Dear design office,

We build floor-care appliances for a large household brand and settle our price with it anew each year. It wants a robot vacuum cleaner for homes with hard floors, rugs, hair and pets: 300,000 a year. It is a mid-priced product on a thin margin, so cost decides between solutions that work equally well.

The robot must clean under furniture with 105 mm of clearance, pass between chair legs 380 mm apart and turn on the spot. It may weigh 4 kg at most. It should drive at 0.5 m/s, cross rug edges and floor strips 6 mm high, reach dirt along walls, stop at stairs, and notice furniture at a push of less than 5 N from the front or side. If someone leans on the top with 200 N, neither electronics nor wheel drives may suffer.

It holds 0.2 kg of dirt. Owners must be able to empty it and clear hair from it without tools.

Two things exist already and stay as they are. The battery pack is 14.4 V, 1,800 mAh, 138 x 45 x 46 mm, plus a 3 mm key on one long side and a contact block 1.5 mm high on top. The power rating is 33 W, and one charge must last 1.5 hours on hard floors. The charging dock gives 20.5 V and 1.25 A through two sprung contacts, 88 mm apart and 44 mm behind the robot's front edge, which work 9 to 12 mm above the floor. It also sends a 38 kHz infrared beacon, which the robot must see from any direction.

Our plant moulds plastics and assembles appliances. Assembly is by hand, with screwdrivers and light presses. We can't weld plastics, and the line has no time to adjust anything. Drive units must be replaceable in a repair shop.

Kind regards,
Purchasing, floor care

# The design

Sizes are in mm. x is to the robot's left, y to the rear from the body's centre, z up from the floor.

## What the room and the battery ask

- **Weight:** 3.54 kg plus 0.2 kg of dirt is 36.7 N.
- **A 6 mm strip:** a 72 mm tyre has to lift its load over a lever of √(36² − 30²) = 19.9 mm. If the drive wheels carry everything, that takes 36.7 N × 0.0199 m = 0.73 N m for the pair.
- **Energy:** 14.4 V × 1.8 Ah = 25.9 Wh. Over 1.5 h that is 17.3 W on average, about half the 33 W rating.
- **A knock:** ½ × 3.74 kg × (0.5 m/s)² = 0.47 J.

## Choices that set the layout

| Question | Taken | Rejected, and why |
|---|---|---|
| Plan | Round; the bumper's arc is centred midway between the wheels | A square front 340 wide gets closer to corners, but its own corners lie 243 mm from the turning centre, against 173 for the arc |
| Pack | Ahead of the axle, at y −62 | On the axle line: 0.26 kg × 59 mm / 3.74 kg moves the centre of mass back 4.1 mm, most of the margin with a full bin |
| Wheels | Sprung arms | Fixed wheels lose grip once the belly rides up on a sill |
| Brushes | Floating head | In a fixed head the guard wires, 2.6 above the floor, would run into a 6 mm strip |
| Fan | In the bin | In the chassis, the bin would need a second air seal at its outlet; here two electrical contacts replace it |
| Beacon receiver | Turret on the bumper | Behind the front wall it sees only forwards |

## The stack under 105 mm

The pack stands at z 12.7. Above it come the chassis deck (62.5 to 65.5), a steel plate, the main board at 68.2, the top cover at 76 and a dome that ends at 85.5. The turret reaches 93.

A load on the dome must not bend the board. Eight posts of the top cover therefore pass through holes in the board and stand on the 1.2 mm plate, which bridges the wells of battery and head. Over each axle a chassis stop rests on the wheel arm, so the load doesn't lever on the arm's pivot from front to rear. But the stop stands 20 outside the tyre's middle: with 100 N a side the arm twists, and its two pivot bushes, 23.6 apart, each take about 100 × 20 / 23.6 = 85 N. Someone who leans right over one wheel doubles that, to 170 N.

## Wheels that keep their grip

Each arm swings 25.5° about a pivot 66.5 ahead of the axle, which lowers the wheel by 30. Its spring pulls with about 15 N, 38.5 above the pivot: 15.4 × 38.5 / 66.5 = 8.9 N at the tyre. The caster carries about 4 N of the standing robot and the brushes about 3 N, which leaves (34.7 − 7) / 2 = 14 N for each wheel, so the arm stays on its stop. A switch reports a dropped wheel.

Three 4:1 stages give 64:1. At 0.5 m/s the wheel turns at 133 rpm and the motor at 8,490, which is 89% of its 9,500 rpm at 12 V. If that is its free speed, it gives 12 mN m per ampere. At the board's 1.4 A limit, with 73% gear efficiency, the wheel gets 0.012 × 1.4 × 64 × 0.73 = 0.79 N m, against 0.35 rated and 0.6 peak. The strip's 0.73 N m for two wheels is just over the rated 0.70, for a moment only.

The last mesh is the hardest worked. At the current limit it carries 0.79 N m / 16.8 mm = 47 N, and 47 / (4.5 × 0.7 × 0.3) = 50 MPa at the tooth root. Acetal yields at about 65 MPa at room temperature, so it takes that as a brief peak when cool. Its strength when warm and its life have to be tested.

## A head that rests on its brushes

A rubber beater and a bristle brush turn against each other. The head hangs on one hinge at y 106 and can rise 11.8 at the beater and sink 3.4. Ramps of 37° lift it over edges. One motor drives the beater at 7.3:1 and the bristle brush at 10:1. At 1.5 A it gives about 0.012 × 1.5 × 7.33 × 0.81 = 0.11 N m, referred to the beater; 0.1 is the peak needed. That margin rests on an estimated efficiency, so the torque has to be measured, and the limit raised if it falls short.

One side brush reaches 45 past the bumper's arc and throws dirt into the mouth's path. A second would add a motor and gearbox. Its drive gives about 0.09 N m at its 0.4 A limit, well over the 0.04 rated but just short of the 0.1 peak. The limit must rise to 0.5 A, for about 0.12 N m, once the motor's heating at that current is checked. The fan sits directly on its motor: 0.004 N m at 12,000 rpm is 5 W.

With a screw in the side brush's hub, the owner would need a screwdriver to reach the hair behind it. The hub therefore snaps on to the drive's square shaft, whose slit end forms two barbed prongs. Each springs in by 0.2, which takes 3 × 2,700 MPa × 1.1 mm⁴ × 0.2 / 4.9³ = 15 N. With barbs that slope at 33° and friction of 0.2, the brush comes off at a pull of about 29 N. Whether it stays on in rug fringes has to be tested.

## Feeling a touch

Two sprung levers hold the bumper forward, and their flags cut light beams after about 1 of its 5 mm stroke. There the push is 2 × 2.9 N × 15/26 × 0.824 = 2.8 N, plus friction. From the side I estimate up to 3.7 N.

## Materials and processes

At 300,000 a year, moulds and press tools pay for themselves. Deep mouldings get 0.6° of draft, and most walls are 1.8 to 3.

| Pieces | Material | Process and what it asks |
|---|---|---|
| Chassis, covers, bumper, head, wheel modules | ABS | Injection moulding; wells open downward, side cores for cross holes, recesses and sideways bosses |
| Centre disc, keys, infrared windows, bin base and door | PC | Injection moulding; glossy or clear |
| Gear cases of head and side brush | PA6 | Injection moulding; collars centre the lids |
| Gears, latches, levers, caster | Acetal | Injection moulding; webs of the larger gears relieved, side cores for the barbs of the side brush's shaft |
| Tyres, beater, side brush arms | TPE | Injection moulding, the last two over inserts |
| Keypad | Silicone | Compression moulding |
| Deck plate | Galvanised steel | Stamping in one compound die |
| Contacts | Brass, phosphor bronze | Blanking, forming where bent, nickel plating |
| Guard wires | Stainless steel | Bending; ends folded over in the guard |
| Motor pinions | Brass | Turning and hobbing; pressed on the shafts |
| Caster stem; springs | Steel | Cold heading; coiling |
| Seal, filter medium, films | Foam, felt, PET | Die cutting |

Motors, battery, bushes, switches, infrared parts, plugs and screws are bought.

## Leads, assembly and repair

Leads run over the deck to plugs on the board, most of them at its edges, with a loop where the head floats. Each wheel module plugs itself in as it slides into its well.

Sensors, plate, board and side brush drive go into the chassis first. Top cover, bumper, keys and faceplate follow. Head and wheel modules are screwed in from below, then battery and bottom cover. Side brush, caster and bin come last. Screws, snaps, press fits and adhesive replace welding.

The owner pulls out the bin, opens its door for the filter, and opens two latches to tilt out the brushes. The side brush pulls off its shaft. For a wheel module, a repairer takes off the side brush, the bottom cover and three screws.

## Check against the brief

| Target | Result | Verdict |
|---|---|---|
| Under 105 high | 93 | Met |
| Between legs 380 apart | 341 long, 340 wide; 355 over the side bristles | Met |
| 4 kg | 3.54 kg | Met |
| 0.5 m/s | At 89% of motor speed | To be tested under load |
| 6 mm strips | Lowest fixed point is the bin's skid at 7 | Clears; grip to be tested |
| Stairs | Front sensors see 26 ahead of the caster's roller: 0.5² / (2 × 0.026) = 4.8 m/s², without reaction time | Not shown: the controller only cuts the drives, and there are no brakes. It must brake with the motors; reaction time, grip and a safe speed to be worked out. Braking to be tested |
| Push below 5 N | 2.8 N in front, about 3.7 N at the side | To be tested |
| 200 N on top | Load path avoids the board, but twists the wheel arms on their pivots | Not shown; arms, pins and lugs to be worked out with 200 N over one wheel, then tested |
| 0.2 kg of dirt | About 0.5 l, enough only for dirt of 0.4 kg/l or more; loose pet hair is far lighter | Missed with pet hair; to be tested with heavier dirt |
| 1.5 h | Needs 17.3 W or less; 47 min at 33 W | To be tested |
| Dock | Plates 88 apart, 44 behind the front, at z 10.2 | Met |
| Beacon from any side | Cone lens above the dome | Range to be tested |
| Emptying and hair without tools | Bin, filter, both head brushes, side brush and caster come out by hand | Met; the side brush's hold in rug fringes to be tested |
| Turning on the spot | Two separate wheel drives | Met |
| Dirt along walls | Side brush reaches 45 past the arc | Pick-up to be tested |
| Given battery pack | Its 45 mm fit a well 45.5 wide at the pack's top; four sprung contacts press on its top | Met at nominal size; the pack's tolerance is to be asked of the buyer |
| Drive units replaceable | Three screws each, once side brush and bottom cover are off | Met |
| No welding or adjusting | Screws, snaps, press fits, adhesive | Met |
| Cost | | Not costed; parts, moulds and assembly time to be priced before release |

Weak spot:

- There is no rear wheel. I estimate the centre of mass 12.6 ahead of the axle, but only 5.7 with a full bin, and about 50 above the floor. The robot then tips back at 9.81 × 5.7 / 50 = 1.1 m/s², so the controller must hold it to 0.5 m/s² when it starts forward or brakes in reverse. That limit isn't in the model yet.

## A bin that waits for the buyer

- A question to the buyer: is the 0.2 kg meant as sand and crumbs, or as pet hair? At about 0.05 kg/l, 0.2 kg of loose hair fills 4 l, over half the robot's own volume, so for hair either the target or the robot's size would have to change.

The model that follows still has the 0.5 l bin, whose moulds wait for the buyer's answer.

design.py (build123d, millimetres) builds the pieces and their assembly, and ends with product, the parts list, where each made piece names the folder of its shop programs. Its other words: bodies: what moves as one, the first standing still; joins: how the copies of a body hold; joints: a tree, each at 0 in the pose drawn; stops: copies that meet at the end of a range; couples: gears, screws, belts and cables; followers: pushed along until they touch; rolls: how it runs on the floor; springs: their two ends; cables: drawn only; order: each copy with the way it comes from, and how far; show: about six seconds of the product at work; along: threaded on before the wire is fixed; bends: pressed aside as the other moves; limbs: a latch, tab or flap that bends as part of its piece; yearly: how many are made in a year; spec: the ratings, loads, sizes and flows of such a product; drives: what moves each axis; tools: tool points with their payload. Part 1 of 5:

FILE: design.py
"""Round robot vacuum cleaner with two sprung drive wheels, a floating two-brush head, a side brush and a bin with its own fan."""

import math
from functools import cache

from build123d import *

# Forward is -y and the robot's left is +x. Shell pieces have their origin on the floor under the body's centre.

ADD, CUT, KEEP = Mode.ADD, Mode.SUBTRACT, Mode.INTERSECT
SIDES = (1, -1)  # left, right
DRAFT, STEEP = 0.6, 1.5
THICK, WALL, THIN = 3, 2.5, 1.8  # floors, roofs and what takes knocks; shells; module cases
SMALL, SMALL_PILOT, SMALL_CLEAR, SMALL_BOSS = 2.2, 1.75, 2.5, 5  # ST2.2 screws for plastics
LARGE, LARGE_PILOT, LARGE_CLEAR, LARGE_BOSS = 2.9, 2.3, 3.2, 6.4  # ST2.9 screws for plastics
TINY, TINY_PILOT, TINY_BOSS = 1.6, 1.28, 4  # ST1.6 screws for plastics
LEAD_IN, SPIGOT_D, SPIGOT_H = 0.4, 3.8, 0.8  # chamfers of bores; the collars that centre a lid

# Body
BODY_R, BODY_Z, SHOULDER_Z, RIM_Z = 165, 15, 66, 79.5
CROWN_Z, FACE_R, FACE_Z, DISC_R = 85.5, 147.5, 80.6, 103
RIM_R, LAND_R, LAND_Z, FACE_WALL = 148.3, 126, 79, 2.2  # the body's rim; the land under the faceplate's edge
COVER_Z, COVER_FLAT_R, COVER_R, COVER_RIM_Z, COVER_WALL = 10, 150, 164, 12.8, 2.5
COVER_SCREWS = [(59, -102), (126.5, 48.5)]
COVER_BOSS_Z, RIB_T = 14.6, 2.2
DISH, DISH_R, DISH_DEPTH, HAIR_GUARD_D = (-108, -93), 38, 4, 31
TREAD_PAD = (-25, 25, -110, -80)
SEAM, SKIRT_Y = 136.5, 1.5  # where the bin's wall and the bumper meet the side skirts

# Chassis
FLOOR_Z, FLOOR_R, DECK_Z, WELL_ROOF_Z, BAY_ROOF_Z, TOP_Z = 20, 160, 62.5, 67, 73.5, 76
FLOOR_TOP, DECK_TOP, TOP_DECK, RIB_TOP, BULKHEAD_Y = FLOOR_Z + THICK, DECK_Z + THICK, TOP_Z + WALL, 48, -94.8
EAR_Z = FLOOR_Z - WALL  # underside of the modules' screw ears
HEAD_WELL_X, HEAD_WELL_Y, BAY_X, BAY_Y, BAY_STEP_Y = 105.6, -36.5, 111.6, 44, 76
BATTERY, BATTERY_Y, BATTERY_Z = (138, 45, 46), -62, 12.7
BATTERY_KEY_X, BATTERY_KEY = 34.5, (6, 3)  # a rib on the pack's front lets it in one way round only
WELL_X, WELL_FRONT, WELL_REAR, WELL_R = 80, -78.6, 41.6, 155.3
TOP_SCREWS, TOP_SEAT_Z = [(122, -60), (122, 73), (28, -112)], 73.6
TABS, TAB_W, TAB_T, CATCH_Z = [(88, -98), (120, 56)], 8, 1.4, 70.5
PLATE_T, PLATE_SCREWS = 1.2, [(89, -45), (89, 36)]  # the plate bridges the wells of head and battery, and carries the lid's posts
LID_POSTS, LID_POST_D = [(27, 27), (27, -27), (62, -6), (27, -62)], 6  # they pass through the main board
BOARD_Z, BOARD_T, BOARD_X, BOARD_FRONT, BOARD_REAR = 68.2, 1.6, 84, -102, 68
BOARD_SCREWS = [(62, -78), (76, 10), (62, 60), (27, -81)]  # the last holds the board down against the battery's contacts
CONTACT_T, CONTACT_W, CONTACT_DROP = 0.25, 5, 8
BATTERY_CONTACTS, CONTACT_WINDOW = [(5, -72), (14, -72)], (-19, 19, -78, -50)
HEAD_LEADS = (99.5, -24)
CONNECTOR, CONNECTOR_SIZE, CONNECTOR_PITCH, CONNECTOR_Z = (148.8, 0), (6, 13), 22, 50  # a wheel module plugs in as it slides into its well
SPEAKER_D, SPEAKER_H, SPEAKER_RIM, SPEAKER_R, SPEAKER_ANGLE = 28, 5, 3, 152, 25

# Sensors and charging plates
CLIFFS, CLIFF_SIZE, CLIFF_TOP = [(14.7, 161), (66, 162)], (29, 8.6), 34  # degrees from the front, radius
IR_D, IR_H, IR_FLANGE, IR_LEG = 3, 5.3, (3.8, 1), 0.9
CLIFF_LENS = (6, 24)  # the two lenses stand so far to each side and above the floor, and aim at one spot on it
PROXIMITY, PROXIMITY_R, PROXIMITY_Z, PROXIMITY_PITCH = [-54, -34, -13, 6, 41, 54], 157, 44, 12  # round the bumper's centre
PROXIMITY_SCREWS = [-23, 0, 23]
CHARGE, CHARGE_SIZE, CHARGE_T, CHARGE_Z = (44, -132.5), (16, 19), 0.5, 10.2

# Bumper
BUMPER_R, BUMPER_Y, BUMPER_WALL, BUMPER_END_Y = 173.3, -3, THICK, -5
BUMPER_ARC, BUMPER_END_R = 79, 48  # beyond this angle the ends curve in
BAND_Z, BAND_TOP, BAND_T, BAND_SEAM, BAND_END = 37, 64, 1.2, 17.5, 77
BAND_SLOTS, SLOT_Z, SLOT_TOP = [-34, 6, 41], 43, 53
RIDGE_R, RIDGE_Z, FLANGE_Z, FLANGE_TOP = 156, 80.4, 76, 78.5
STRIP_R, STRIP_TOP, STRIP_SCREW_R, STRIP_SCREWS, STRIP_PEG, STRIP_BOSS_TOP = 165.6, 18.4, 168.5, [7.4, 22.5, 41.4, 55.5, 88], 32, 28
TURRET_Y, TURRET_D, TURRET_Z, HEIGHT = -157, 21, 82, 93
GUIDE_Y, GUIDE_D, BUMP, ROCK, STRIP_TAB = -141, 4, 5, 1, 27
LEVER, LEVER_Z, LEVER_H, LEVER_TOUCH, LEVER_TIP_D = (60, -136), 36, 6, 34.5, 6
LEVER_SPRING_Y, LEVER_SEAT_X, LEVER_RIB_X = -121, 40, 66  # the lever rests against this rib of the floor
BEAM, FLAG_GAP, FLAG_OFFSET = (53.3, -109), 0.8, 0.6  # the flag travels 4.3 when the bumper slides, and 1.4 when it only rocks

# Keys
KEY_D, RING_D, KEY_TRAVEL, KEY_SPOKE = 35, 55, 0.7, 1.4
KEY_BOARD_T, KEYPAD_T, KEY_FLANGE_Z, KEY_Y, KEY_PEG_X, KEY_LAMP_X = 1, 0.9, 82, 23, 25, 11
KEY_SEAT_Z, KEY_BOARD_D, KEY_HEADER, HEADER_PITCH = 78, 66, (-17, -17), 2.54  # the key board plugs straight down into the main board

# Gears, greased: module, teeth of the pinion, teeth of the wheel
SHIFT, BACKLASH, PIN_D, PIN_BORE, PIN_SEAT = 0.3, 0.12, 2, 2.2, 1.98
PIVOT_D, PIVOT_SEAT, SPRING_PIN_PLAY = 3, 2.97, 0.35  # a spring pin swells where its hole doesn't hold it
SHAFT_PRESS, KNURL, WASHER_T = 0.02, 0.03, 0.5
WHEEL_STAGES = [(0.5, 12, 48), (0.7, 12, 48), (0.7, 12, 48)]
SIDE_STAGES = [(0.5, 10, 50), (0.5, 12, 50)]
HEAD_STAGES, IDLER_TEETH, BRISTLE_TEETH = [(0.5, 12, 64), (0.7, 16, 22)], 16, 30

# Motors: can diameter, can length, shaft, shaft length, boss, pitch of the two M2.5 threads
CAN_MOTOR, DRIVE_MOTOR, FLAT_MOTOR = (27.7, 37.8, 2.3, 12, 10, 16), (27.7, 37.8, 2.3, 6.8, 10, 16), (32, 19.5, 2, 10, 6.5, 17)
MOTOR_BOSS_H, MOTOR_THREAD = 2, 3

# Wheel modules; their pieces are drawn on the axle, with z along it, measured from the robot's middle
AXLE, TRACK, TYRE_D, TYRE_W, TREAD, BLOCKS, RIM_D = (-3, 36), 240, 72, 18, 2, 16, 62
PIVOT, DROP, GEAR_LINE = (-69.5, 25.5), 25.5, 174.5
ARM_X, ARM_FLOOR, ARM_JOINT, ARM_STEP, ARM_OUT = 129.8, 131.6, 136.9, 138.7, 143.3
CASE_R, SLEEVE_D, SLEEVE_X, PIVOT_X, PIVOT_TUBE_D = 20.2, 32, 110, 104, 9
WHEEL_BUSH, PIVOT_BUSH, BUSH_PRESS = (12, 8, 10), (5, 3, 4), 0.1  # sintered: outside, bore, length
ARM_SCREWS, SCRAPER, SCRAPER_D, SCRAPER_END = [(21, -4), (-30.5, -18.5), (-55, 20.6)], (17, -14), 1.4, 38.5
SPRING_X, SPRING_Z, SPRING_D, SPRING_FROM, SPRING_TO = 134.3, 64, 5, -48, 36
WHEEL_SCREWS, HOUSING_Z, HOUSING_TOP, KEEL_Z, TIE_Z = [(75, -72), (141, 46)], 17.3, 61.5, 14.6, 13
LUG_SCREW, LUG_EAR_D, LUG_SEAT_Z, LUG_EAR_TOP = (132, -83), 9, 19.7, 23  # holds the outer pivot lug, which a load on top presses down
SWITCH_AT, SWITCH_X, SWITCH_TILT, SWITCH_PRESS = (32.4, 24.2), 139.6, 6, 23  # it trips at 11 degrees and bottoms at 33

CASTER_Y, CASTER_WELL_D, CASTER_ROOF_Z, CASTER_TOP, TRAIL = -139, 48, 33, 48, 9
ROLLER_D, ROLLER_W, STEM_D, ROLLER_PIN = 24, 20, 5, 3

# Side brush; its axis stands upright and its arms droop
SIDE_BRUSH, SIDE_LINE, SIDE_POSE, SIDE_ARM_R, SIDE_SWEEP, HUB_D, HUB_Z = (-114, -96.8), -21, 48, 42, 71, 27, 7.5
SIDE_ROOF_Z, SIDE_TOP, SIDE_R, SIDE_EARS = 30.4, 32.2, 15.5, [(-86, -86), (-78, -127)]

# Cleaning head; places across the brushes are (y, z)
BEATER, BEATER_D, BRISTLE, BRISTLE_D = (7, 14.5), 29, (44.5, 23.5), 47  # the head floats, and its weight presses both on the floor
MOUTH = (-80, 84.5, -12, 65)
WIRES, WIRE_D, WIRE_Z, WIRE_ENDS = [-50.5, -15.5, 19.5, 54.5], 1.2, 3.2, (-16, 69)
HEAD_X, HEAD_FRONT, SHELF_Z, SHELL_Z, GUARD_Z, GUARD_TOP = 102, -31, 15, 6.8, 4.5, 6.5
HEAD_PIVOT, FLOAT, SINK, HEAD_ARM_X, HEAD_ARM_T, HEAD_WEB_Y = (106, 30), 6.8, 2, 105.4, 2.6, 59.5  # it floats on one hinge
HEAD_LINE, GEARBOX_X, GEARBOX_DEPTH = 140.5, -87, 11.6
GEARBOX_SCREWS, GEARBOX_LID_SCREWS = [(-27, 18), (28, 40), (52.5, 41.5)], [(-20, 10.5), (7.2, 41.2), (52.4, 9.9)]
GUARD_HINGE, GUARD_EARS, GUARD_KNUCKLE, GUARD_OPEN = (-24, 11.5), [-73, 94], 4, 100
RAMP, RAMP_RIBS, CLIPS = ((HEAD_FRONT, 13.5), (-20.6, 5.7)), [-35, 55], [-57, -11, 13, 59]  # a sill or a rug's edge lifts the head by its ramps
LATCH_X, LATCH_W, LATCH_Y, LATCH_CATCH_Z = 95, 9, 63.4, 12
SKIDS, SADDLES, CAP_D, CAP_SQUARE, BEATER_FLANGE, BRISTLE_FLANGE = [(-83.3, 24.5), (92.5, 24.5)], (84.5, 93), 11, 8, 18, 32
CARRIER_Z, CARRIER_TOP, CARRIER_SCREWS = 12.8, 61, [(75, -43.5), (118, 86)]
PIEZO, DIRT_BOARD, DIRT_BOARD_Z = (20, 22), (40, -21), 22

# Bin
BIN_X, BIN_FRONT, BIN_JOINT_Z, BIN_TOP, BIN_HEADER_Z, BIN_RAIL_Z = 104.5, 78, 16, 73, 50, 14.2
BIN_SCREWS, BIN_BOSS_Z = [(96.5, 93), (95.5, 119), (61, 143)], 62
RELEASE_Y, RELEASE_D, RELEASE_TRAVEL, HOOK = 144, 27, 3, (25, 134)
DOOR_HINGE, DOOR_SLOT, DOOR_END, DOOR_CATCH = (-99, 81.2), (-78, 82.5, 22, 40), 100.1, (2.4, 24, 42)  # the catch: width, root, tip
FAN_Y, IMPELLER_D, BLADES, INLET_Z, FAN_DECK_Z, FAN_X, FAN_FRONT = 113, 46, 11, 39, 48.5, 55, 85
FAN_SCREWS, FILTER_FRONT, FILTER_REAR, FILTER_Z, GRILLE_Z = [(44, 96), (44, 134)], 97, 146, 32.5, 40
CHANNEL_X, CHANNEL_Z, CHANNEL_END = 28, 61, 110


# ---- Outlines


def polar(r, angle, centre=(0, 0)):
    return centre[0] + r * math.cos(math.radians(angle)), centre[1] + r * math.sin(math.radians(angle))


def ahead(r, angle, y=0):
    """The point at radius r, so many degrees to the left of straight ahead."""
    return polar(r, angle - 90, (0, y))


def both(points):
    """The points on the left, each followed by its mirror image on the right."""
    return [(side * x, y) for x, y in points for side in SIDES]


def swung(point, about, angle):
    dx, dy = point[0] - about[0], point[1] - about[1]
    return polar(math.hypot(dx, dy), math.degrees(math.atan2(dy, dx)) + angle, about)


def bearing(a, b):
    return math.degrees(math.atan2(b[1] - a[1], b[0] - a[0]))


def outline(*steps):
    """A closed outline through points; a pair of points is an arc through the first to the second, and three are a curve through them."""
    edges, here = [], steps[0]
    for step in (*steps[1:], steps[0]):
        arc = isinstance(step[0], tuple)
        end = step[-1] if arc else step
        if arc:
            edges.append(Edge.make_three_point_arc(here, *step) if len(step) == 2 else Edge.make_spline([Vector(p) for p in (here, *step)]))
        elif math.dist(here, end) > 1e-6:
            edges.append(Edge.make_line(here, end))
        here = end
    face = Face(Wire(edges))
    return face if face.normal_at().Z > 0 else Face(Wire([e.reversed() for e in edges[::-1]]))


def rect(x0, x1, y0, y1, r=0):
    (x0, x1), (y0, y1) = sorted((x0, x1)), sorted((y0, y1))
    face = outline((x0, y0), (x1, y0), (x1, y1), (x0, y1))
    return face.fillet_2d(r, face.vertices()) if r else face


def centred(w, h, at=(0, 0), r=0):
    return rect(at[0] - w / 2, at[0] + w / 2, at[1] - h / 2, at[1] + h / 2, r)


def disc(d, at=(0, 0)):
    return Face(Wire.make_circle(d / 2, Plane(origin=(*at, 0))))


def hexagon(flats):
    return outline(*(polar(flats / math.sqrt(3), 60 * k) for k in range(6)))


def belt(*circles):
    """The outline of a belt laid anticlockwise round circles (centre, radius)."""
    normals = [bearing(a, b) - math.degrees(math.acos((ra - rb) / math.dist(a, b))) for (a, ra), (b, rb) in zip(circles, (*circles[1:], circles[0]))]
    steps = []
    for (centre, r), start, end in zip(circles, (normals[-1], *normals), normals):
        steps += [polar(r, start, centre), (polar(r, start + (end - start) % 360 / 2, centre), polar(r, end, centre))]
    return outline(*steps)


def bar(a, b, width):
    return belt((a, width / 2), (b, width / 2))


def sector(r0, r1, a0, a1, y=0):
    """Part of a ring, between two angles from straight ahead."""
    mid = (a0 + a1) / 2
    return outline(ahead(r0, a0, y), ahead(r1, a0, y), (ahead(r1, mid, y), ahead(r1, a1, y)), ahead(r0, a1, y), (ahead(r0, mid, y), ahead(r0, a0, y)))


def merged(*shapes):
    faces = [face for shape in shapes for face in shape.faces()]
    return Sketch(faces[:1]) + faces[1:]


def grown(shape, by):
    return Sketch([Face(face.outer_wire().offset_2d(by, kind=Kind.INTERSECTION)) for face in shape.faces()])


def flipped(shape):
    """The outline on the other side of the robot."""
    return Sketch([-face.rotate(Axis.Y, 180) for face in shape.faces()])


def pair(shape):
    return [shape, flipped(shape)]


def spun(shape, angle, at=(0, 0)):
    return Sketch([face.moved(Location((*at, 0), angle)) for face in shape.faces()])


def teeth(module, count, shift=0.0):
    """Involute teeth at 20 degrees, the first on +x."""
    pitch, angle = module * count / 2, math.radians(20)
    base, tip, root = pitch * math.cos(angle), pitch + module * (1 + shift), pitch - module * (1.25 - shift)
    involute = lambda a: math.tan(a) - a
    thick = module * (math.pi / 2 + 2 * shift * math.tan(angle)) - BACKLASH / 2
    half = lambda r: math.degrees(thick / 2 / pitch + involute(angle) - involute(math.acos(min(base / r, 1))))
    low = base if base > root + 0.05 else root
    mid, steps = (low + tip) / 2, []
    for a in (360 * k / count for k in range(count)):
        steps += [polar(root, a - half(low)), polar(low, a - half(low)), (polar(mid, a - half(mid)), polar(tip, a - half(tip)))]
        steps += [polar(tip, a + half(tip)), (polar(mid, a + half(mid)), polar(low, a + half(low))), polar(root, a + half(low))]
    return outline(*steps)


def apart(stage):
    """Centre distance of a gear stage."""
    return stage[0] * (stage[1] + stage[2]) / 2


def ratio(stage):
    return stage[2] / stage[1]


def meshed(angle, at, count, other_at, other_count):
    """The angle of a gear at other_at that meshes with one at that angle."""
    line = bearing(at, other_at)
    return line + 180 + 180 / other_count - (angle - line) * count / other_count


# ---- Features


def prism(shapes, z0, z1, lean=None, on=Plane.XY):
    """Outlines at z0, extruded to z1 and narrowing toward it. Low walls need no draft."""
    lean = (DRAFT if abs(z1 - z0) > 2.7 else 0) if lean is None else lean
    way, solids = Vector(0, 0, z1 - z0), []
    for face in (f for shape in (shapes if isinstance(shapes, list) else [shapes]) for f in shape.faces()):
        solid = Solid.extrude(face.moved(Location((0, 0, z0))), way)
        if lean:
            walls = [f for f in solid.faces() if abs(f.normal_at().Z) < 0.01]
            solid = solid.draft(walls, Plane(origin=(0, 0, z0), z_dir=way), lean)
        solids.append(solid.moved(on.location))
    return solids


def pad(shapes, z0, z1, lean=None, on=Plane.XY, mode=ADD):
    add(prism(shapes, z0, z1, lean, on), mode=mode)


def pocket(shapes, z0, z1, lean=None, on=Plane.XY):
    pad(shapes, z0, z1, lean, on, CUT)


def bosses(points, d, z0, z1, lean=None, on=Plane.XY):
    pad([disc(d, p) for p in points], z0, z1, lean, on)


def holes(points, d, z0, z1, lean=None, on=Plane.XY):
    """Cored holes, d across at z0; short ones need no draft."""
    pocket([disc(d, p) for p in points], z0, z1, 0.55 * (abs(z1 - z0) > 5) if lean is None else lean, on)


def lead_ins(points, d, z, way, on=Plane.XY):
    """Chamfers of 30 degrees at the mouths of holes that go in from z, upward (1) or downward (-1)."""
    holes(points, d + 2 * LEAD_IN, z, z + way * 2.2 * LEAD_IN, 30, on)


def spigots(points, z, way):
    """Collars round a case's screw holes, which centre its lid."""
    bosses(points, SPIGOT_D, z, z + way * SPIGOT_H, 5)


def spigot_seats(points, z, way):
    holes(points, SPIGOT_D + 0.05, z, z + way * (SPIGOT_H + 0.05), 5)


def common(solids, *limits):
    for limit in limits:
        solids = [piece for solid in solids for piece in (Compound([solid]) & limit).solids()]
    return solids


def shaped(plan, z0, z1, side):
    """A drafted prism on a plan, trimmed to a side view (y, z)."""
    return common(prism(plan, z0, z1, DRAFT), *prism(side, -BUMPER_R, BUMPER_R, 0, ACROSS))


def ring(profile, at=(0, 0), start=0, arc=360):
    """A profile (radius, z) turned about an upright axis, from an angle to the left of straight ahead."""
    return Solid.revolve(profile.moved(Plane.XZ.location), arc, Axis.Z).moved(Location((*at, 0), start - 90))


def turned(profile, points=((0, 0),), start=0, arc=360, mode=ADD):
    add([ring(profile, p, start, arc) for p in points], mode=mode)


def other_hand(part, plane):
    with BuildPart() as mirrored:
        add(mirror(part, plane, mode=Mode.PRIVATE))
    return mirrored.part


ACROSS, ALONG = Plane.YZ, Plane.XZ  # sketch planes: (y, z) extruded along +x; (x, z) extruded along -y


def gear_wheel(stage, z0, z1, hub, shift=-SHIFT):
    """A moulded gear wheel, its web relieved from both faces."""
    module, _, count = stage
    pad(teeth(module, count, shift), z0, z1, 0)
    rim, deep = module * (count - 3.1) - 3, (z1 - z0 - 1.6) / 2
    if rim > hub + 3:
        pocket(disc(rim) - disc(hub), z0, z0 + deep)
        pocket(disc(rim) - disc(hub), z1, z1 - deep)


def folded(legs, angles, t, r):
    """The edge of a strip that starts along +x with its underside on the axis; a positive angle folds it up."""
    here, heading, lower, upper = (0, 0), 0, [(0, 0)], [(0, t)]
    for leg, angle in zip(legs, (*angles, 0)):
        here = polar(leg, heading, here)
        lower.append(here), upper.append(polar(t, heading + 90, here))
        if angle:
            way = math.copysign(90, angle)
            outer, inner = (r + t, r) if angle > 0 else (r, r + t)
            centre = polar(outer, heading + way, here)
            for edge, radius in ((lower, outer), (upper, inner)):
                edge.append(tuple(polar(radius, heading - way + angle * f, centre) for f in (0.5, 1)))
            here, heading = lower[-1][1], heading + angle
    corners = [s[1] if isinstance(s[0], tuple) else s for s in upper]
    back = [(s[0], before) if isinstance(s[0], tuple) else before for s, before in zip(upper[:0:-1], corners[-2::-1])]
    return outline(*lower, corners[-1], *back)


def bent_wire(points, d, r):
    with BuildPart() as wire:
        with BuildLine() as path:
            FilletPolyline(*points, radius=r)
        with BuildSketch(Plane(points[0], z_dir=Vector(points[1]) - Vector(points[0]))):
            Circle(d / 2)
        sweep(path=path.wire())
    return wire.part


# ---- Bought parts


def pan_screw(d, length, head_d, head_h, point):
    with BuildPart() as screw:
        turned(outline((0, -length), (d * 0.1 if point > 1 else d / 2 - point, -length), (d / 2, point - length), (d / 2, 0), (head_d / 2, 0), (head_d / 2, head_h * 0.55), ((head_d * 0.44, head_h * 0.82), (head_d * 0.32, head_h)), (0, head_h)))
        pocket(merged(centred(head_d * 0.55, d * 0.2), centred(d * 0.2, head_d * 0.55)), head_h, head_h * 0.45, 0)  # cross recess
    return screw.part


def make_small_screw(length):
    return pan_screw(SMALL, length, 4.2, 1.8, 1.76)


def make_large_screw(length):
    return pan_screw(LARGE, length, 5.5, 2.4, 2.32)


def make_tiny_screw(length):
    return pan_screw(TINY, length, 3, 1.33, 1.28)


def make_motor_screw():
    return pan_screw(2.5, 5, 5, 2.1, 0.3)


def make_motor_washer():
    return make_sleeve(6, 2.7, WASHER_T)


SUNK_HEAD_D, SUNK_HEAD_H = 5.6, 1.55  # ISO 10642 M2.5


def make_sunk_screw():
    with BuildPart() as screw:
        turned(outline((0, -5), (1, -5), (1.25, -4.75), (1.25, -SUNK_HEAD_H), (SUNK_HEAD_D / 2, 0), (0, 0)))
        pocket(hexagon(1.5), 0, -1.1)
    return screw.part


def make_rivet(grip):
    with BuildPart() as rivet:
        turned(outline((0, 1.5), ((1.33, 1.09), (2.2, 0)), (1.25, 0), (1.25, -grip), (2.2, -grip), ((1.33, -grip - 1.09), (0, -grip - 1.5))))
    return rivet.part


def make_pin(d, length):
    with BuildPart() as pin:
        Cylinder(d / 2, length, align=(Align.CENTER, Align.CENTER, Align.MIN))
        chamfer(pin.edges().filter_by(GeomType.CIRCLE), d / 10)
    return pin.part


def make_headed_pin(d, length):
    """Its head lies on z = 0, and its shank toward -z."""
    with BuildPart() as pin:
        pad(disc(d), 0, -length, 0)
        chamfer(pin.edges().group_by(Axis.Z)[0], d / 10)
        pad(disc(d + 2), 0, 1)
    return pin.part


def make_spring_pin(d, length):
    """A coiled spring pin, as its hole has closed it."""
    with BuildPart() as pin:
        add(make_pin(d, length))
        holes([(0, 0)], d * 0.6, 0, length, 0)
    return pin.part


def make_sleeve(outer, inner, length):
    """A plain bush, a washer, a disc magnet or a coil spring as fitted."""
    with BuildPart() as sleeve:
        pad(disc(outer) - disc(inner), 0, length, 0)
    return sleeve.part


def make_motor(size, through=False):
    """Brushed motor in a drawn can: its face on z = 0, the shaft toward +z, threads and terminals along x."""
    d, length, shaft, _, boss, pitch = size
    cap = length / 7
    with BuildPart() as motor:
        pad(disc(d), 0, cap - length, 0)
        fillet(motor.edges().group_by(Axis.Z)[-1], 0.9)
        pad(disc(d - 1), cap - length, -length, 0)  # end cap
        pad(disc(boss), 0, MOTOR_BOSS_H, 0)
        if length > d:
            pad(disc(boss), -length, -length - 2.5, 0)  # rear bearing
        pad(pair(centred(0.4, 2.8, (d / 3, 0))), -length, -length - (5 if length > d else 1), 0)  # terminals
        holes([(0, 0)], shaft + 0.08, MOTOR_BOSS_H, -length - 3 if through else -6, 0)
        holes(both([(pitch / 2, 0)]), 2.5, 0, -2 * MOTOR_THREAD, 0)
    return motor.part


def make_motor_shaft(size, through=False, knurled=False):
    _, length, shaft, reach, _, _ = size
    with BuildPart() as rotor:
        pad(disc(shaft), reach, -length - 8 if through else -5.9, 0)
        chamfer(rotor.edges().filter_by(GeomType.CIRCLE), 0.2)
        if knurled:
            pad(disc(shaft + KNURL), MOTOR_BOSS_H + 0.5, reach - 0.5, 0)
    return rotor.part


PINION_W, PINION_BORE = 4.5, CAN_MOTOR[2] - SHAFT_PRESS


def make_pinion(stage, bore):
    with BuildPart() as pinion:
        pad(teeth(*stage[:2], SHIFT), 0, PINION_W, 0)
        holes([(0, 0)], bore, 0, PINION_W)  # reamed, and pressed on the motor's shaft
    return pinion.part


# ---- Wheel modules


def on_arm(point):
    return point[0] - AXLE[0], point[1] - AXLE[1]


SECOND_GEAR = polar(apart(WHEEL_STAGES[2]), GEAR_LINE)
FIRST_GEAR = polar(apart(WHEEL_STAGES[1]), GEAR_LINE, SECOND_GEAR)
WHEEL_MOTOR = polar(apart(WHEEL_STAGES[0]), GEAR_LINE, FIRST_GEAR)
WHEEL_MOTOR_SCREWS = [polar(CAN_MOTOR[5] / 2, GEAR_LINE + turn, WHEEL_MOTOR) for turn in (-90, 90)]
GEAR_X, UPPER_GEAR_X, UPPER_GEAR_TOP = ARM_FLOOR + 0.4, ARM_JOINT + 0.1, ARM_OUT - THIN - 0.5
TYRE_X, BUSH_X, DRIVE_X, DRIVE_SQUARE = (TRACK - TYRE_W) / 2, 119.8, 114.8, 5.6
JOURNAL_D, JOURNAL_X = WHEEL_BUSH[1] - 0.06, (BUSH_X - 0.3, ARM_X + 0.5)
SCRAPER_X, SCRAPER_BEND = ARM_X + 1.8, 1.8
SCRAPER_PATH = [(*SCRAPER, ARM_STEP), (*SCRAPER, SCRAPER_X), (SCRAPER_END, SCRAPER[1], SCRAPER_X), (SCRAPER_END, SCRAPER[1], TYRE_X + 1)]
EYE_R, EYE_T, EYE_D = 2.4, 2.4, 1.6  # what the spring's hooks go through
ARM_EYE, POST_EYE = on_arm((SPRING_FROM - EYE_R, SPRING_Z)), (SPRING_TO + 2.2, SPRING_Z)
LUG_T, LUG_X, PIVOT_LENGTH, PUNCH_D = 3.6, (PIVOT_X - 3.8, ARM_FLOOR + 0.2), 36, 6
PIVOT_HEAD_X = LUG_X[1] + LUG_T
LEAD_ANGLE, BUNDLE_D = 112, 2.8
LEAD_EYE = polar(SLEEVE_D / 2 + 2.6, LEAD_ANGLE, WHEEL_MOTOR)
CONNECTOR_SCREWS = [(CONNECTOR[0], CONNECTOR[1] + way * CONNECTOR_PITCH / 2) for way in SIDES]
SWITCH_HINGE, SWITCH_LEVER, SWITCH_LIFT, SWITCH_T, SWITCH_STROKE = (-5.4, 5.3), 10.8, 35, 5.8, 33  # lever detector switch, 13 x 6


def on_switch(point):
    """A point of the wheel-drop switch in the side view: it stands on end, with its lever toward the front."""
    return polar(point[1], 180 - SWITCH_TILT, polar(point[0], -90 - SWITCH_TILT, SWITCH_AT))


# A horn on the arm's cover presses the switch in the last 5 mm of the drop, and lands on a ledge of the housing
SWITCH_SCREWS, HORN_R, HORN_X, PRESSED = [on_switch(p) for p in both([(3.25, 0)])], 1.6, SWITCH_X + SWITCH_T - 0.7, SWITCH_LIFT - SWITCH_PRESS
HORN_DOWN = on_switch(polar(HORN_R + 0.15, 90 + PRESSED, polar(SWITCH_LEVER - 0.9, PRESSED, SWITCH_HINGE)))
HORN_TIP, HORN_KNEE, HORN_ROOT = (on_arm(swung((HORN_DOWN[0] - back, HORN_DOWN[1] - down), PIVOT, DROP)) for back, down in ((0, 0), (5, 0), (13, 5)))


def arm_case(inset=0):
    return [bar((0, 0), SECOND_GEAR, 2 * (CASE_R - inset)), belt((FIRST_GEAR, 15.1 - inset), (WHEEL_MOTOR_SCREWS[0], 6.2 - inset), (WHEEL_MOTOR, 7.3 - inset), (WHEEL_MOTOR_SCREWS[1], 6.2 - inset))]


def arm_blister(inset=0):
    return merged(disc(2 * (CASE_R - inset), SECOND_GEAR), bar(FIRST_GEAR, (0, 0), 15 - 2 * inset), disc(2 * (CASE_R - 2.5 - inset)))


def eye_relief():
    """Room for the spring's hook on the inner side of the arm's eye."""
    return rect(ARM_EYE[0] - 5, ARM_EYE[0] + 5, ARM_EYE[1] - 2.8, ARM_EYE[1] + 5)


@cache
def make_left_arm():
    pivot = on_arm(PIVOT)
    with BuildPart() as arm:
        pad(merged(arm_case()[0], arm_case(-0.8)[1], *[disc(SMALL_BOSS + 1, p) for p in ARM_SCREWS]), ARM_X, ARM_JOINT)  # thicker toward the pivot, where a knock on the wheel twists it
        pad(bar(ARM_EYE, polar(12, 60, WHEEL_MOTOR), 2 * EYE_R + 0.1), ARM_X, SPRING_X + EYE_T / 2)  # carries the spring's eye
        pocket(eye_relief(), ARM_X, SPRING_X - EYE_T / 2)
        holes([ARM_EYE], EYE_D, SPRING_X - EYE_T / 2, ARM_JOINT)
        pocket(arm_case(THIN), ARM_JOINT, ARM_FLOOR)
        pad(merged(disc(SLEEVE_D, WHEEL_MOTOR), belt((WHEEL_MOTOR, 9), (pivot, PIVOT_TUBE_D / 2)), disc(6.4, LEAD_EYE)), ARM_X, ARM_FLOOR)
        holes([LEAD_EYE], 3, ARM_X, ARM_FLOOR)  # the leads are tied behind this eye, which keeps pull and bending off their solder joints
        pad(merged(disc(SLEEVE_D, WHEEL_MOTOR), disc(PIVOT_TUBE_D, pivot)), ARM_X, SLEEVE_X)  # motor sleeve and pivot tube
        bosses([pivot], PIVOT_TUBE_D - 0.5, SLEEVE_X, PIVOT_X)
        holes([WHEEL_MOTOR], CAN_MOTOR[0] + 0.8, SLEEVE_X, ARM_X, DRAFT)
        for end, way in zip((PIVOT_X, ARM_FLOOR), SIDES):  # a bush is pressed against a shoulder in each end
            holes([pivot], PIVOT_D + 0.7, end, (PIVOT_X + ARM_FLOOR) / 2)
            holes([pivot], PIVOT_BUSH[0] - 0.01, end, end + way * PIVOT_BUSH[2], 0.55)
            lead_ins([pivot], PIVOT_BUSH[0], end, way)
        pad(bar(SCRAPER, polar(3, 0, SCRAPER), SMALL_BOSS), ARM_X, ARM_JOINT)
        pocket(bar(SCRAPER, polar(8, 0, SCRAPER), SCRAPER_D + 0.25), ARM_JOINT, SCRAPER_X - SCRAPER_D / 2)  # the scraper lies in here, and the cover shuts it in
        bosses([(0, 0)], 16.4, ARM_X, BUSH_X)
        bosses([(0, 0)], 11.5, ARM_FLOOR, GEAR_X - 0.2)  # thrust face
        holes([(0, 0)], WHEEL_BUSH[0] + 0.3, BUSH_X, ARM_X)
        crest = (WHEEL_BUSH[0] - BUSH_PRESS) / 2
        pad([spun(outline((crest + 0.5, -1.1), (crest + 0.5, 1.1), (crest, 0.25), (crest, -0.25)), 60 * k) for k in range(6)], ARM_X, BUSH_X, 0)  # crush ribs without draft grip the bush along its length, against the case's floor
        lead_ins([(0, 0)], WHEEL_BUSH[0], BUSH_X, 1)
        holes([(0, 0)], WHEEL_BUSH[1] + 1.2, ARM_X, GEAR_X)
        bosses([SECOND_GEAR], SMALL_BOSS, ARM_X, ARM_X - 3.5)
        bosses([FIRST_GEAR], SMALL_BOSS, ARM_FLOOR, GEAR_X + 0.8)
        holes([SECOND_GEAR], PIN_SEAT, GEAR_X, ARM_X - 2.2, 0)
        holes([FIRST_GEAR], PIN_SEAT, GEAR_X + 1, ARM_X)  # blind: the sleeve's wall lies behind it
        lead_ins([SECOND_GEAR], PIN_SEAT, ARM_FLOOR, -1)
        lead_ins([FIRST_GEAR], PIN_SEAT, GEAR_X + 0.8, -1)
        holes([WHEEL_MOTOR], CAN_MOTOR[4] + 0.1, ARM_X, ARM_FLOOR)
        holes(WHEEL_MOTOR_SCREWS, 2.8, ARM_X, ARM_FLOOR)
        spigots(ARM_SCREWS[::2], ARM_JOINT, 1)
        holes(ARM_SCREWS, SMALL_PILOT, ARM_JOINT + SPIGOT_H, ARM_X)
    return arm.part


def make_right_arm():
    return other_hand(make_left_arm(), Plane.XY)


@cache
def make_left_arm_cover():
    with BuildPart() as cover:
        pad(merged(*arm_case(0.1), *[disc(SMALL_BOSS + 0.8, p) for p in ARM_SCREWS], disc(SMALL_BOSS - 0.2, SCRAPER)), ARM_JOINT, ARM_STEP, STEEP)
        pad(arm_blister(0.2), ARM_STEP, ARM_OUT, 1)
        pad([bar(HORN_TIP, HORN_KNEE, 2 * HORN_R), belt((HORN_KNEE, HORN_R + 0.1), (HORN_ROOT, 2.6))], ARM_JOINT, HORN_X)
        bosses([SCRAPER], 4, ARM_STEP, ARM_STEP + 1.3)
        holes([SCRAPER], SCRAPER_D + 0.2, ARM_JOINT, ARM_STEP + 0.1)
        pocket(arm_blister(THIN + 0.1), ARM_JOINT, ARM_OUT - THIN, 1)
        bosses([FIRST_GEAR, SECOND_GEAR], SMALL_BOSS, ARM_OUT, ARM_OUT + 1.6)
        bosses([FIRST_GEAR, SECOND_GEAR], SMALL_BOSS, ARM_OUT - THIN, UPPER_GEAR_TOP + 0.2)
        holes([FIRST_GEAR, SECOND_GEAR], PIN_D + 0.06, UPPER_GEAR_TOP, ARM_OUT + 0.6)
        lead_ins([FIRST_GEAR, SECOND_GEAR], PIN_D, UPPER_GEAR_TOP + 0.2, 1)
        holes(ARM_SCREWS, SMALL_CLEAR, ARM_JOINT, ARM_STEP)
        spigot_seats(ARM_SCREWS[::2], ARM_JOINT, 1)
    return cover.part


def make_right_arm_cover():
    return other_hand(make_left_arm_cover(), Plane.XY)


def make_first_gear():
    with BuildPart() as gear:
        gear_wheel(WHEEL_STAGES[0], GEAR_X + 1, ARM_JOINT - 0.4, 11)
        pad(teeth(*WHEEL_STAGES[1][:2], SHIFT), ARM_JOINT - 0.4, UPPER_GEAR_TOP, 0)
        holes([(0, 0)], PIN_BORE, GEAR_X, ARM_OUT, 0)
    return gear.part


def make_second_gear():
    with BuildPart() as gear:
        gear_wheel(WHEEL_STAGES[1], UPPER_GEAR_X, UPPER_GEAR_TOP, 11)
        pad(teeth(*WHEEL_STAGES[2][:2], SHIFT), UPPER_GEAR_X, ARM_FLOOR + 0.2, 0)
        holes([(0, 0)], PIN_BORE, ARM_FLOOR, ARM_OUT, 0)
    return gear.part


def make_output_gear():
    with BuildPart() as gear:
        gear_wheel(WHEEL_STAGES[2], GEAR_X, ARM_JOINT - 0.4, 11)
        pad(disc(JOURNAL_D + 0.25), GEAR_X, JOURNAL_X[1])
        pad(disc(JOURNAL_D) & centred(JOURNAL_D + 1, JOURNAL_D - 0.2), *JOURNAL_X, 0)  # a true cylinder; two narrow flats keep the mould's seams off the bush
        pad(centred(DRIVE_SQUARE, DRIVE_SQUARE, r=0.8), JOURNAL_X[0], DRIVE_X)
        holes([(0, 0)], LARGE_PILOT, DRIVE_X, BUSH_X + 5)
        holes([(0, 0)], 4.6, ARM_JOINT, BUSH_X + 5)
    return gear.part


LUGS, LUG_SIZE, LUG_H = 8, (6, 5), 0.7  # key the tyre to the rim


def rim_lugs(clear=0):
    return [spun(rect(RIM_D / 2 - 1, RIM_D / 2 + LUG_H, -LUG_SIZE[0] / 2 - clear, LUG_SIZE[0] / 2 + clear), 360 / LUGS * k) for k in range(LUGS)]


def make_wheel():
    x0, x1 = TYRE_X + 0.3, TYRE_X + TYRE_W - 0.3
    with BuildPart() as wheel:
        for way, end in zip(SIDES, (x1, x0)):
            pad(disc(RIM_D), TRACK / 2, end)
            pad(rim_lugs(), TRACK / 2, (TRACK + way * LUG_SIZE[1]) / 2, STEEP)
        pocket(disc(RIM_D - 2 * WALL - 0.2), x1, x0 + WALL)
        pad(disc(13.4), x0 + WALL, BUSH_X - 0.3)
        pad([spun(rect(4.5, RIM_D / 2 - 1.5, -0.8, 0.8), 45 * k) for k in range(8)], x0 + WALL, BUSH_X - 1.5)  # ribs
        pocket(centred(DRIVE_SQUARE + 0.15, DRIVE_SQUARE + 0.15, r=0.8), BUSH_X - 0.3, DRIVE_X - 0.1)
        pad([spun(rect(11, RIM_D / 2 - 1.7, -0.75, 0.75), 45 * k) for k in range(8)], BUSH_X - 1.5, ARM_X - 4)  # they rise round the bush's boss
        holes([(0, 0)], 6.4, x0, DRIVE_X - 1.6)
        holes([(0, 0)], LARGE_CLEAR, x0, DRIVE_X)
    return wheel.part


def make_tyre():
    r, pitch = TYRE_D / 2, 360 / BLOCKS
    with BuildPart() as tyre:
        pad(disc(TYRE_D - 2 * TREAD) - disc(RIM_D - 0.5), -TYRE_W / 2, TYRE_W / 2, 0)  # stretched on to the rim
        for way, first in ((1, 0), (-1, pitch / 2)):
            pad([sector(r - TREAD - 0.5, r, first + pitch * (k - 0.29), first + pitch * (k + 0.29)) for k in range(BLOCKS)], 0, way * TYRE_W / 2, 0)
        pocket(rim_lugs(0.05), -LUG_SIZE[1] / 2 - 0.05, LUG_SIZE[1] / 2 + 0.05, 0)
    return tyre.part


def make_scraper():
    return bent_wire(SCRAPER_PATH, SCRAPER_D, SCRAPER_BEND)


def wheel_well(grow=0):
    x, y, r, front, rear = HEAD_WELL_X + WALL - grow, HEAD_WELL_Y - WALL + grow, WELL_R + grow, WELL_FRONT - grow, WELL_REAR + grow
    return outline((WELL_X - grow, front), (math.sqrt(r**2 - front**2), front), ((r, 0), (math.sqrt(r**2 - rear**2), rear)), (x, rear), (x, y), (WELL_X - grow, y))


def lug_ear(grow=0):
    return bar(LUG_SCREW, (LUG_SCREW[0] - 3, WELL_FRONT + 2), LUG_EAR_D + 2 * grow)

@cache
def make_left_wheel_housing():
    plan = lambda inset=0: wheel_well(-0.5 - inset)
    open_side = rect(WELL_X + 2.7, TYRE_X + 1, -44, WELL_REAR - 2.7)
    walls, floor_top = plan() - plan(WALL) - open_side, HOUSING_Z + 2
    y, z = PIVOT
    lug = outline((WELL_FRONT + 1.5, HOUSING_Z), (y + 4.3, HOUSING_Z), (y + 4, z), (polar(4, 45, PIVOT), (y, z + 4)), (WELL_FRONT + 1.5, z + 4))
    wall, seat, (horn_y, horn_z) = WELL_R - 4.4, SWITCH_X + SWITCH_T, HORN_DOWN
    tie = merged(rect(HEAD_WELL_X, TYRE_X - 1.8, -54, WELL_REAR - 0.6), rect(HEAD_WELL_X, TYRE_X + 6, WELL_REAR - 2.9, WELL_REAR - 0.6))
    with BuildPart() as housing:
        pad(walls, HOUSING_Z, HOUSING_TOP)
        for front, rear, top in ((y - 4.5, y + 9, z - 2.8), (y + 8, y + 18.5, z + 4.5)):  # the outer wall steps down under the arm's nose and the pivot's head
            pocket(rect(ARM_FLOOR, BODY_R, front, rear), HOUSING_TOP, top)
        pad((plan(0.1) - plan(WALL - 0.1)) & rect(SPRING_X, BODY_R, y + 2, -25), HOUSING_Z, KEEL_Z, 0)  # a keel keeps its depth there
        pad(tie, HOUSING_Z, TIE_Z)  # closes the frame beside the tyre, against the spring's pull
        pad(plan(0.5) & merged(rect(WELL_X, ARM_X - 0.5, WELL_FRONT, -45.5), rect(WELL_X, BODY_R, WELL_FRONT, -58), rect(ARM_STEP + 0.7, BODY_R, WELL_FRONT, -45.5)), HOUSING_Z, floor_top)
        add(shaped([rect(x, x + LUG_T, WELL_FRONT + 1, y + 5) & plan(0.3) for x in LUG_X], HOUSING_Z, z + 5, lug))
        pad(rect(LUG_X[1] + 0.1, LUG_X[1] + 2, WELL_FRONT + 1, y - 5.2), HOUSING_Z, z + 14)  # braces the outer lug on the front wall
        holes([PIVOT], PIVOT_SEAT, LUG_X[0] - 1, BODY_R, 0, ACROSS)
        lead_ins([PIVOT], PIVOT_SEAT, PIVOT_HEAD_X, -1, ACROSS)
        holes([PIVOT], PUNCH_D, WELL_X, WELL_X + 4, 0, ACROSS)  # lets a punch drive the pivot pin out
        pad(rect(SPRING_X - 2, SPRING_X + 2, SPRING_TO - 0.5, WELL_REAR - 1), HOUSING_Z, SPRING_Z + 2.3)  # the spring's post
        holes([POST_EYE], EYE_D, SPRING_X - 3, SPRING_X + 3, 0, ACROSS)
        pad(rect(SPRING_X, wall - 2.6, WELL_REAR - 4.1, WELL_REAR - 1), HOUSING_Z, HOUSING_TOP)  # leads the spring's pull into the side wall
        for end in (horn_z - HORN_R, HOUSING_Z - THIN):
            pad(rect(SWITCH_X - 0.5, wall + 1, horn_y - 1.9, horn_y + 2.1), HOUSING_Z, end)  # the ledge that stops the arm's drop
        pad(rect(seat, wall + 0.6, horn_y - 1, horn_y + 1), HOUSING_Z, SWITCH_AT[1] + 6)
        bosses(SWITCH_SCREWS, TINY_BOSS, wall - 0.7, seat, on=ACROSS)
        holes(SWITCH_SCREWS, TINY_PILOT, seat, wall - 1, on=ACROSS)
        pad([merged(disc(SMALL_BOSS + 0.7, p), rect(p[0], WELL_R - 1.8, p[1] - 1, p[1] + 1)) for p in CONNECTOR_SCREWS], HOUSING_Z, CONNECTOR_Z)
        holes(CONNECTOR_SCREWS, SMALL_PILOT, CONNECTOR_Z, CONNECTOR_Z - 6)
        for screw, root in zip(WHEEL_SCREWS, ((WELL_X + 1, WHEEL_SCREWS[0][1]), (WHEEL_SCREWS[1][0], WELL_REAR - 1))):
            pad(bar(screw, root, 7.4) - plan(1), HOUSING_Z, FLOOR_Z)
        pad(lug_ear() - plan(1), HOUSING_Z, LUG_EAR_TOP)
        holes([*WHEEL_SCREWS, LUG_SCREW], LARGE_CLEAR, HOUSING_Z, LUG_EAR_TOP)
        holes([LUG_SCREW], 6, HOUSING_Z, LUG_SEAT_Z)  # the head is sunk above the side brush's dish
    return housing.part


def make_right_wheel_housing():
    return other_hand(make_left_wheel_housing(), Plane.YZ)


def make_switch_case():
    with BuildPart() as case:
        pad(rect(-6.4, 6.4, -1.5, 5, 0.4), 0, SWITCH_T, 0)
        holes(both([(3.25, 0)]), 2, 0, SWITCH_T, 0)
        pocket(disc(1.3, SWITCH_HINGE), 1.2, 4.6, 0)  # the lever's hinge
        pad([centred(0.5, 2.5, (x, -2.75)) for x in (-5.08, 0, 5.08)], 2.3, 3.5, 0)  # terminals
    return case.part


def make_switch_lever():
    with BuildPart() as lever:
        pad(merged(disc(1.2), rect(0, SWITCH_LEVER, -0.15, 0.15)), 1.3, 4.5, 0)
    return lever.part


CONNECTOR_EAR_T, CONNECTOR_BODY, NOSE_H, SOCKET_Z = 2, 8, 6, WELL_ROOF_Z + THICK


def connector_ears():
    """The flange of either half of the blind-mate connector."""
    pad(bar((0, -CONNECTOR_PITCH / 2), (0, CONNECTOR_PITCH / 2), SMALL_BOSS), 0, CONNECTOR_EAR_T)
    holes([(0, way * CONNECTOR_PITCH / 2) for way in SIDES], SMALL_CLEAR, 0, CONNECTOR_EAR_T)


def make_module_plug():
    w, length = CONNECTOR_SIZE
    with BuildPart() as plug:
        connector_ears()
        pad(centred(w, length), 0, CONNECTOR_BODY, 0)
        pad(centred(w - 2, length - 2), CONNECTOR_BODY, CONNECTOR_BODY + NOSE_H, 0)
        chamfer(plug.edges().group_by(Axis.Z)[-1], 1)  # finds the socket
    return plug.part


def make_module_socket():
    (w, length), mouth = CONNECTOR_SIZE, CONNECTOR_Z + CONNECTOR_BODY + 0.4 - SOCKET_Z
    with BuildPart() as socket:
        connector_ears()
        pad(centred(w, length), mouth, 5, 0)
        pocket(centred(w - 1.6, length - 1.6), mouth, mouth + NOSE_H, 0)
    return socket.part


def make_cable_tie():
    with BuildPart() as tie:  # 2.5 wide, drawn tight and cut off
        pad(merged(disc(BUNDLE_D + 2), centred(3.5, 4.4, (BUNDLE_D / 2 + 2.2, 0))) - disc(BUNDLE_D), 0, 2.5, 0)
    return tie.part


ENCODER_D, ENCODER_T, ENCODER_HOLE = 26, 1, 4


def make_encoder_board():
    with BuildPart() as board:
        pad(disc(ENCODER_D), 0, ENCODER_T, 0)
        holes([(0, 0)], ENCODER_HOLE, 0, ENCODER_T)
        holes(both([(CAN_MOTOR[0] / 3, 0)]), 3, 0, ENCODER_T)
    return board.part


# ---- Chassis and covers

CROWN_R = (FACE_R**2 + (CROWN_Z - FACE_Z) ** 2) / (2 * (CROWN_Z - FACE_Z))
CLIFF_PLACES = [(ahead(r, side * angle), side * angle) for angle, r in CLIFFS for side in SIDES]
CARRIER_POSTS = [ahead(PROXIMITY_R, a, BUMPER_Y) for a in PROXIMITY_SCREWS]
BEAM_SCREWS = [(BEAM[0], BEAM[1] + way * 9.5) for way in SIDES]
CHARGE_SCREW = (CHARGE[0] - CHARGE_SIZE[0] / 2 - 4.5, CHARGE[1])
BIN_CONTACT, BIN_CONTACT_Z = (CHANNEL_X, BIN_FRONT + 4), CHANNEL_Z + 0.4 + CONTACT_DROP
BEAM_Z, SPEAKER_AT = FLOOR_TOP + 1, ahead(SPEAKER_R, 90 + SPEAKER_ANGLE)
ARM_STOP = (ARM_STEP + 1.6, AXLE[0])


def crown(r, under=0):
    """A point (radius, z) on the dome that faceplate, disc and keys share."""
    return r, CROWN_Z - CROWN_R + math.sqrt(CROWN_R**2 - r**2) - under


def crown_arc(r0, r1, under=0):
    return tuple(crown(r0 + (r1 - r0) * k / 3, under) for k in (1, 2, 3))


def shoulder(inset=0):
    """The body's side, from its foot up and over to the rim."""
    return (BODY_R - inset, BODY_Z), (BODY_R - 0.55 - inset, SHOULDER_Z), ((BODY_R - 4.3 - inset * 0.7, RIM_Z - 4 - inset * 0.7), (RIM_R + 3.7, RIM_Z - inset))


def head_bay():
    return merged(rect(-HEAD_WELL_X, HEAD_WELL_X, HEAD_WELL_Y, BAY_Y + 1), rect(-BAY_X, BAY_X, BAY_Y, BODY_R + 10))


def battery_well():
    front, (w, deep) = BATTERY_Y - BATTERY[1] / 2 - 0.8, BATTERY_KEY
    return merged(rect(-BATTERY[0] / 2 - 1, BATTERY[0] / 2 + 1, front, HEAD_WELL_Y - WALL), centred(w + 2.4, 2 * deep, (BATTERY_KEY_X, front)))


def release_notch():
    return bar((0, RELEASE_Y), (0, BODY_R + 10), RELEASE_D + 8)


def tyre_hood():
    return rect(HEAD_WELL_X + WALL + 0.8, ARM_FLOOR, AXLE[0] - 22, AXLE[0] + 22)
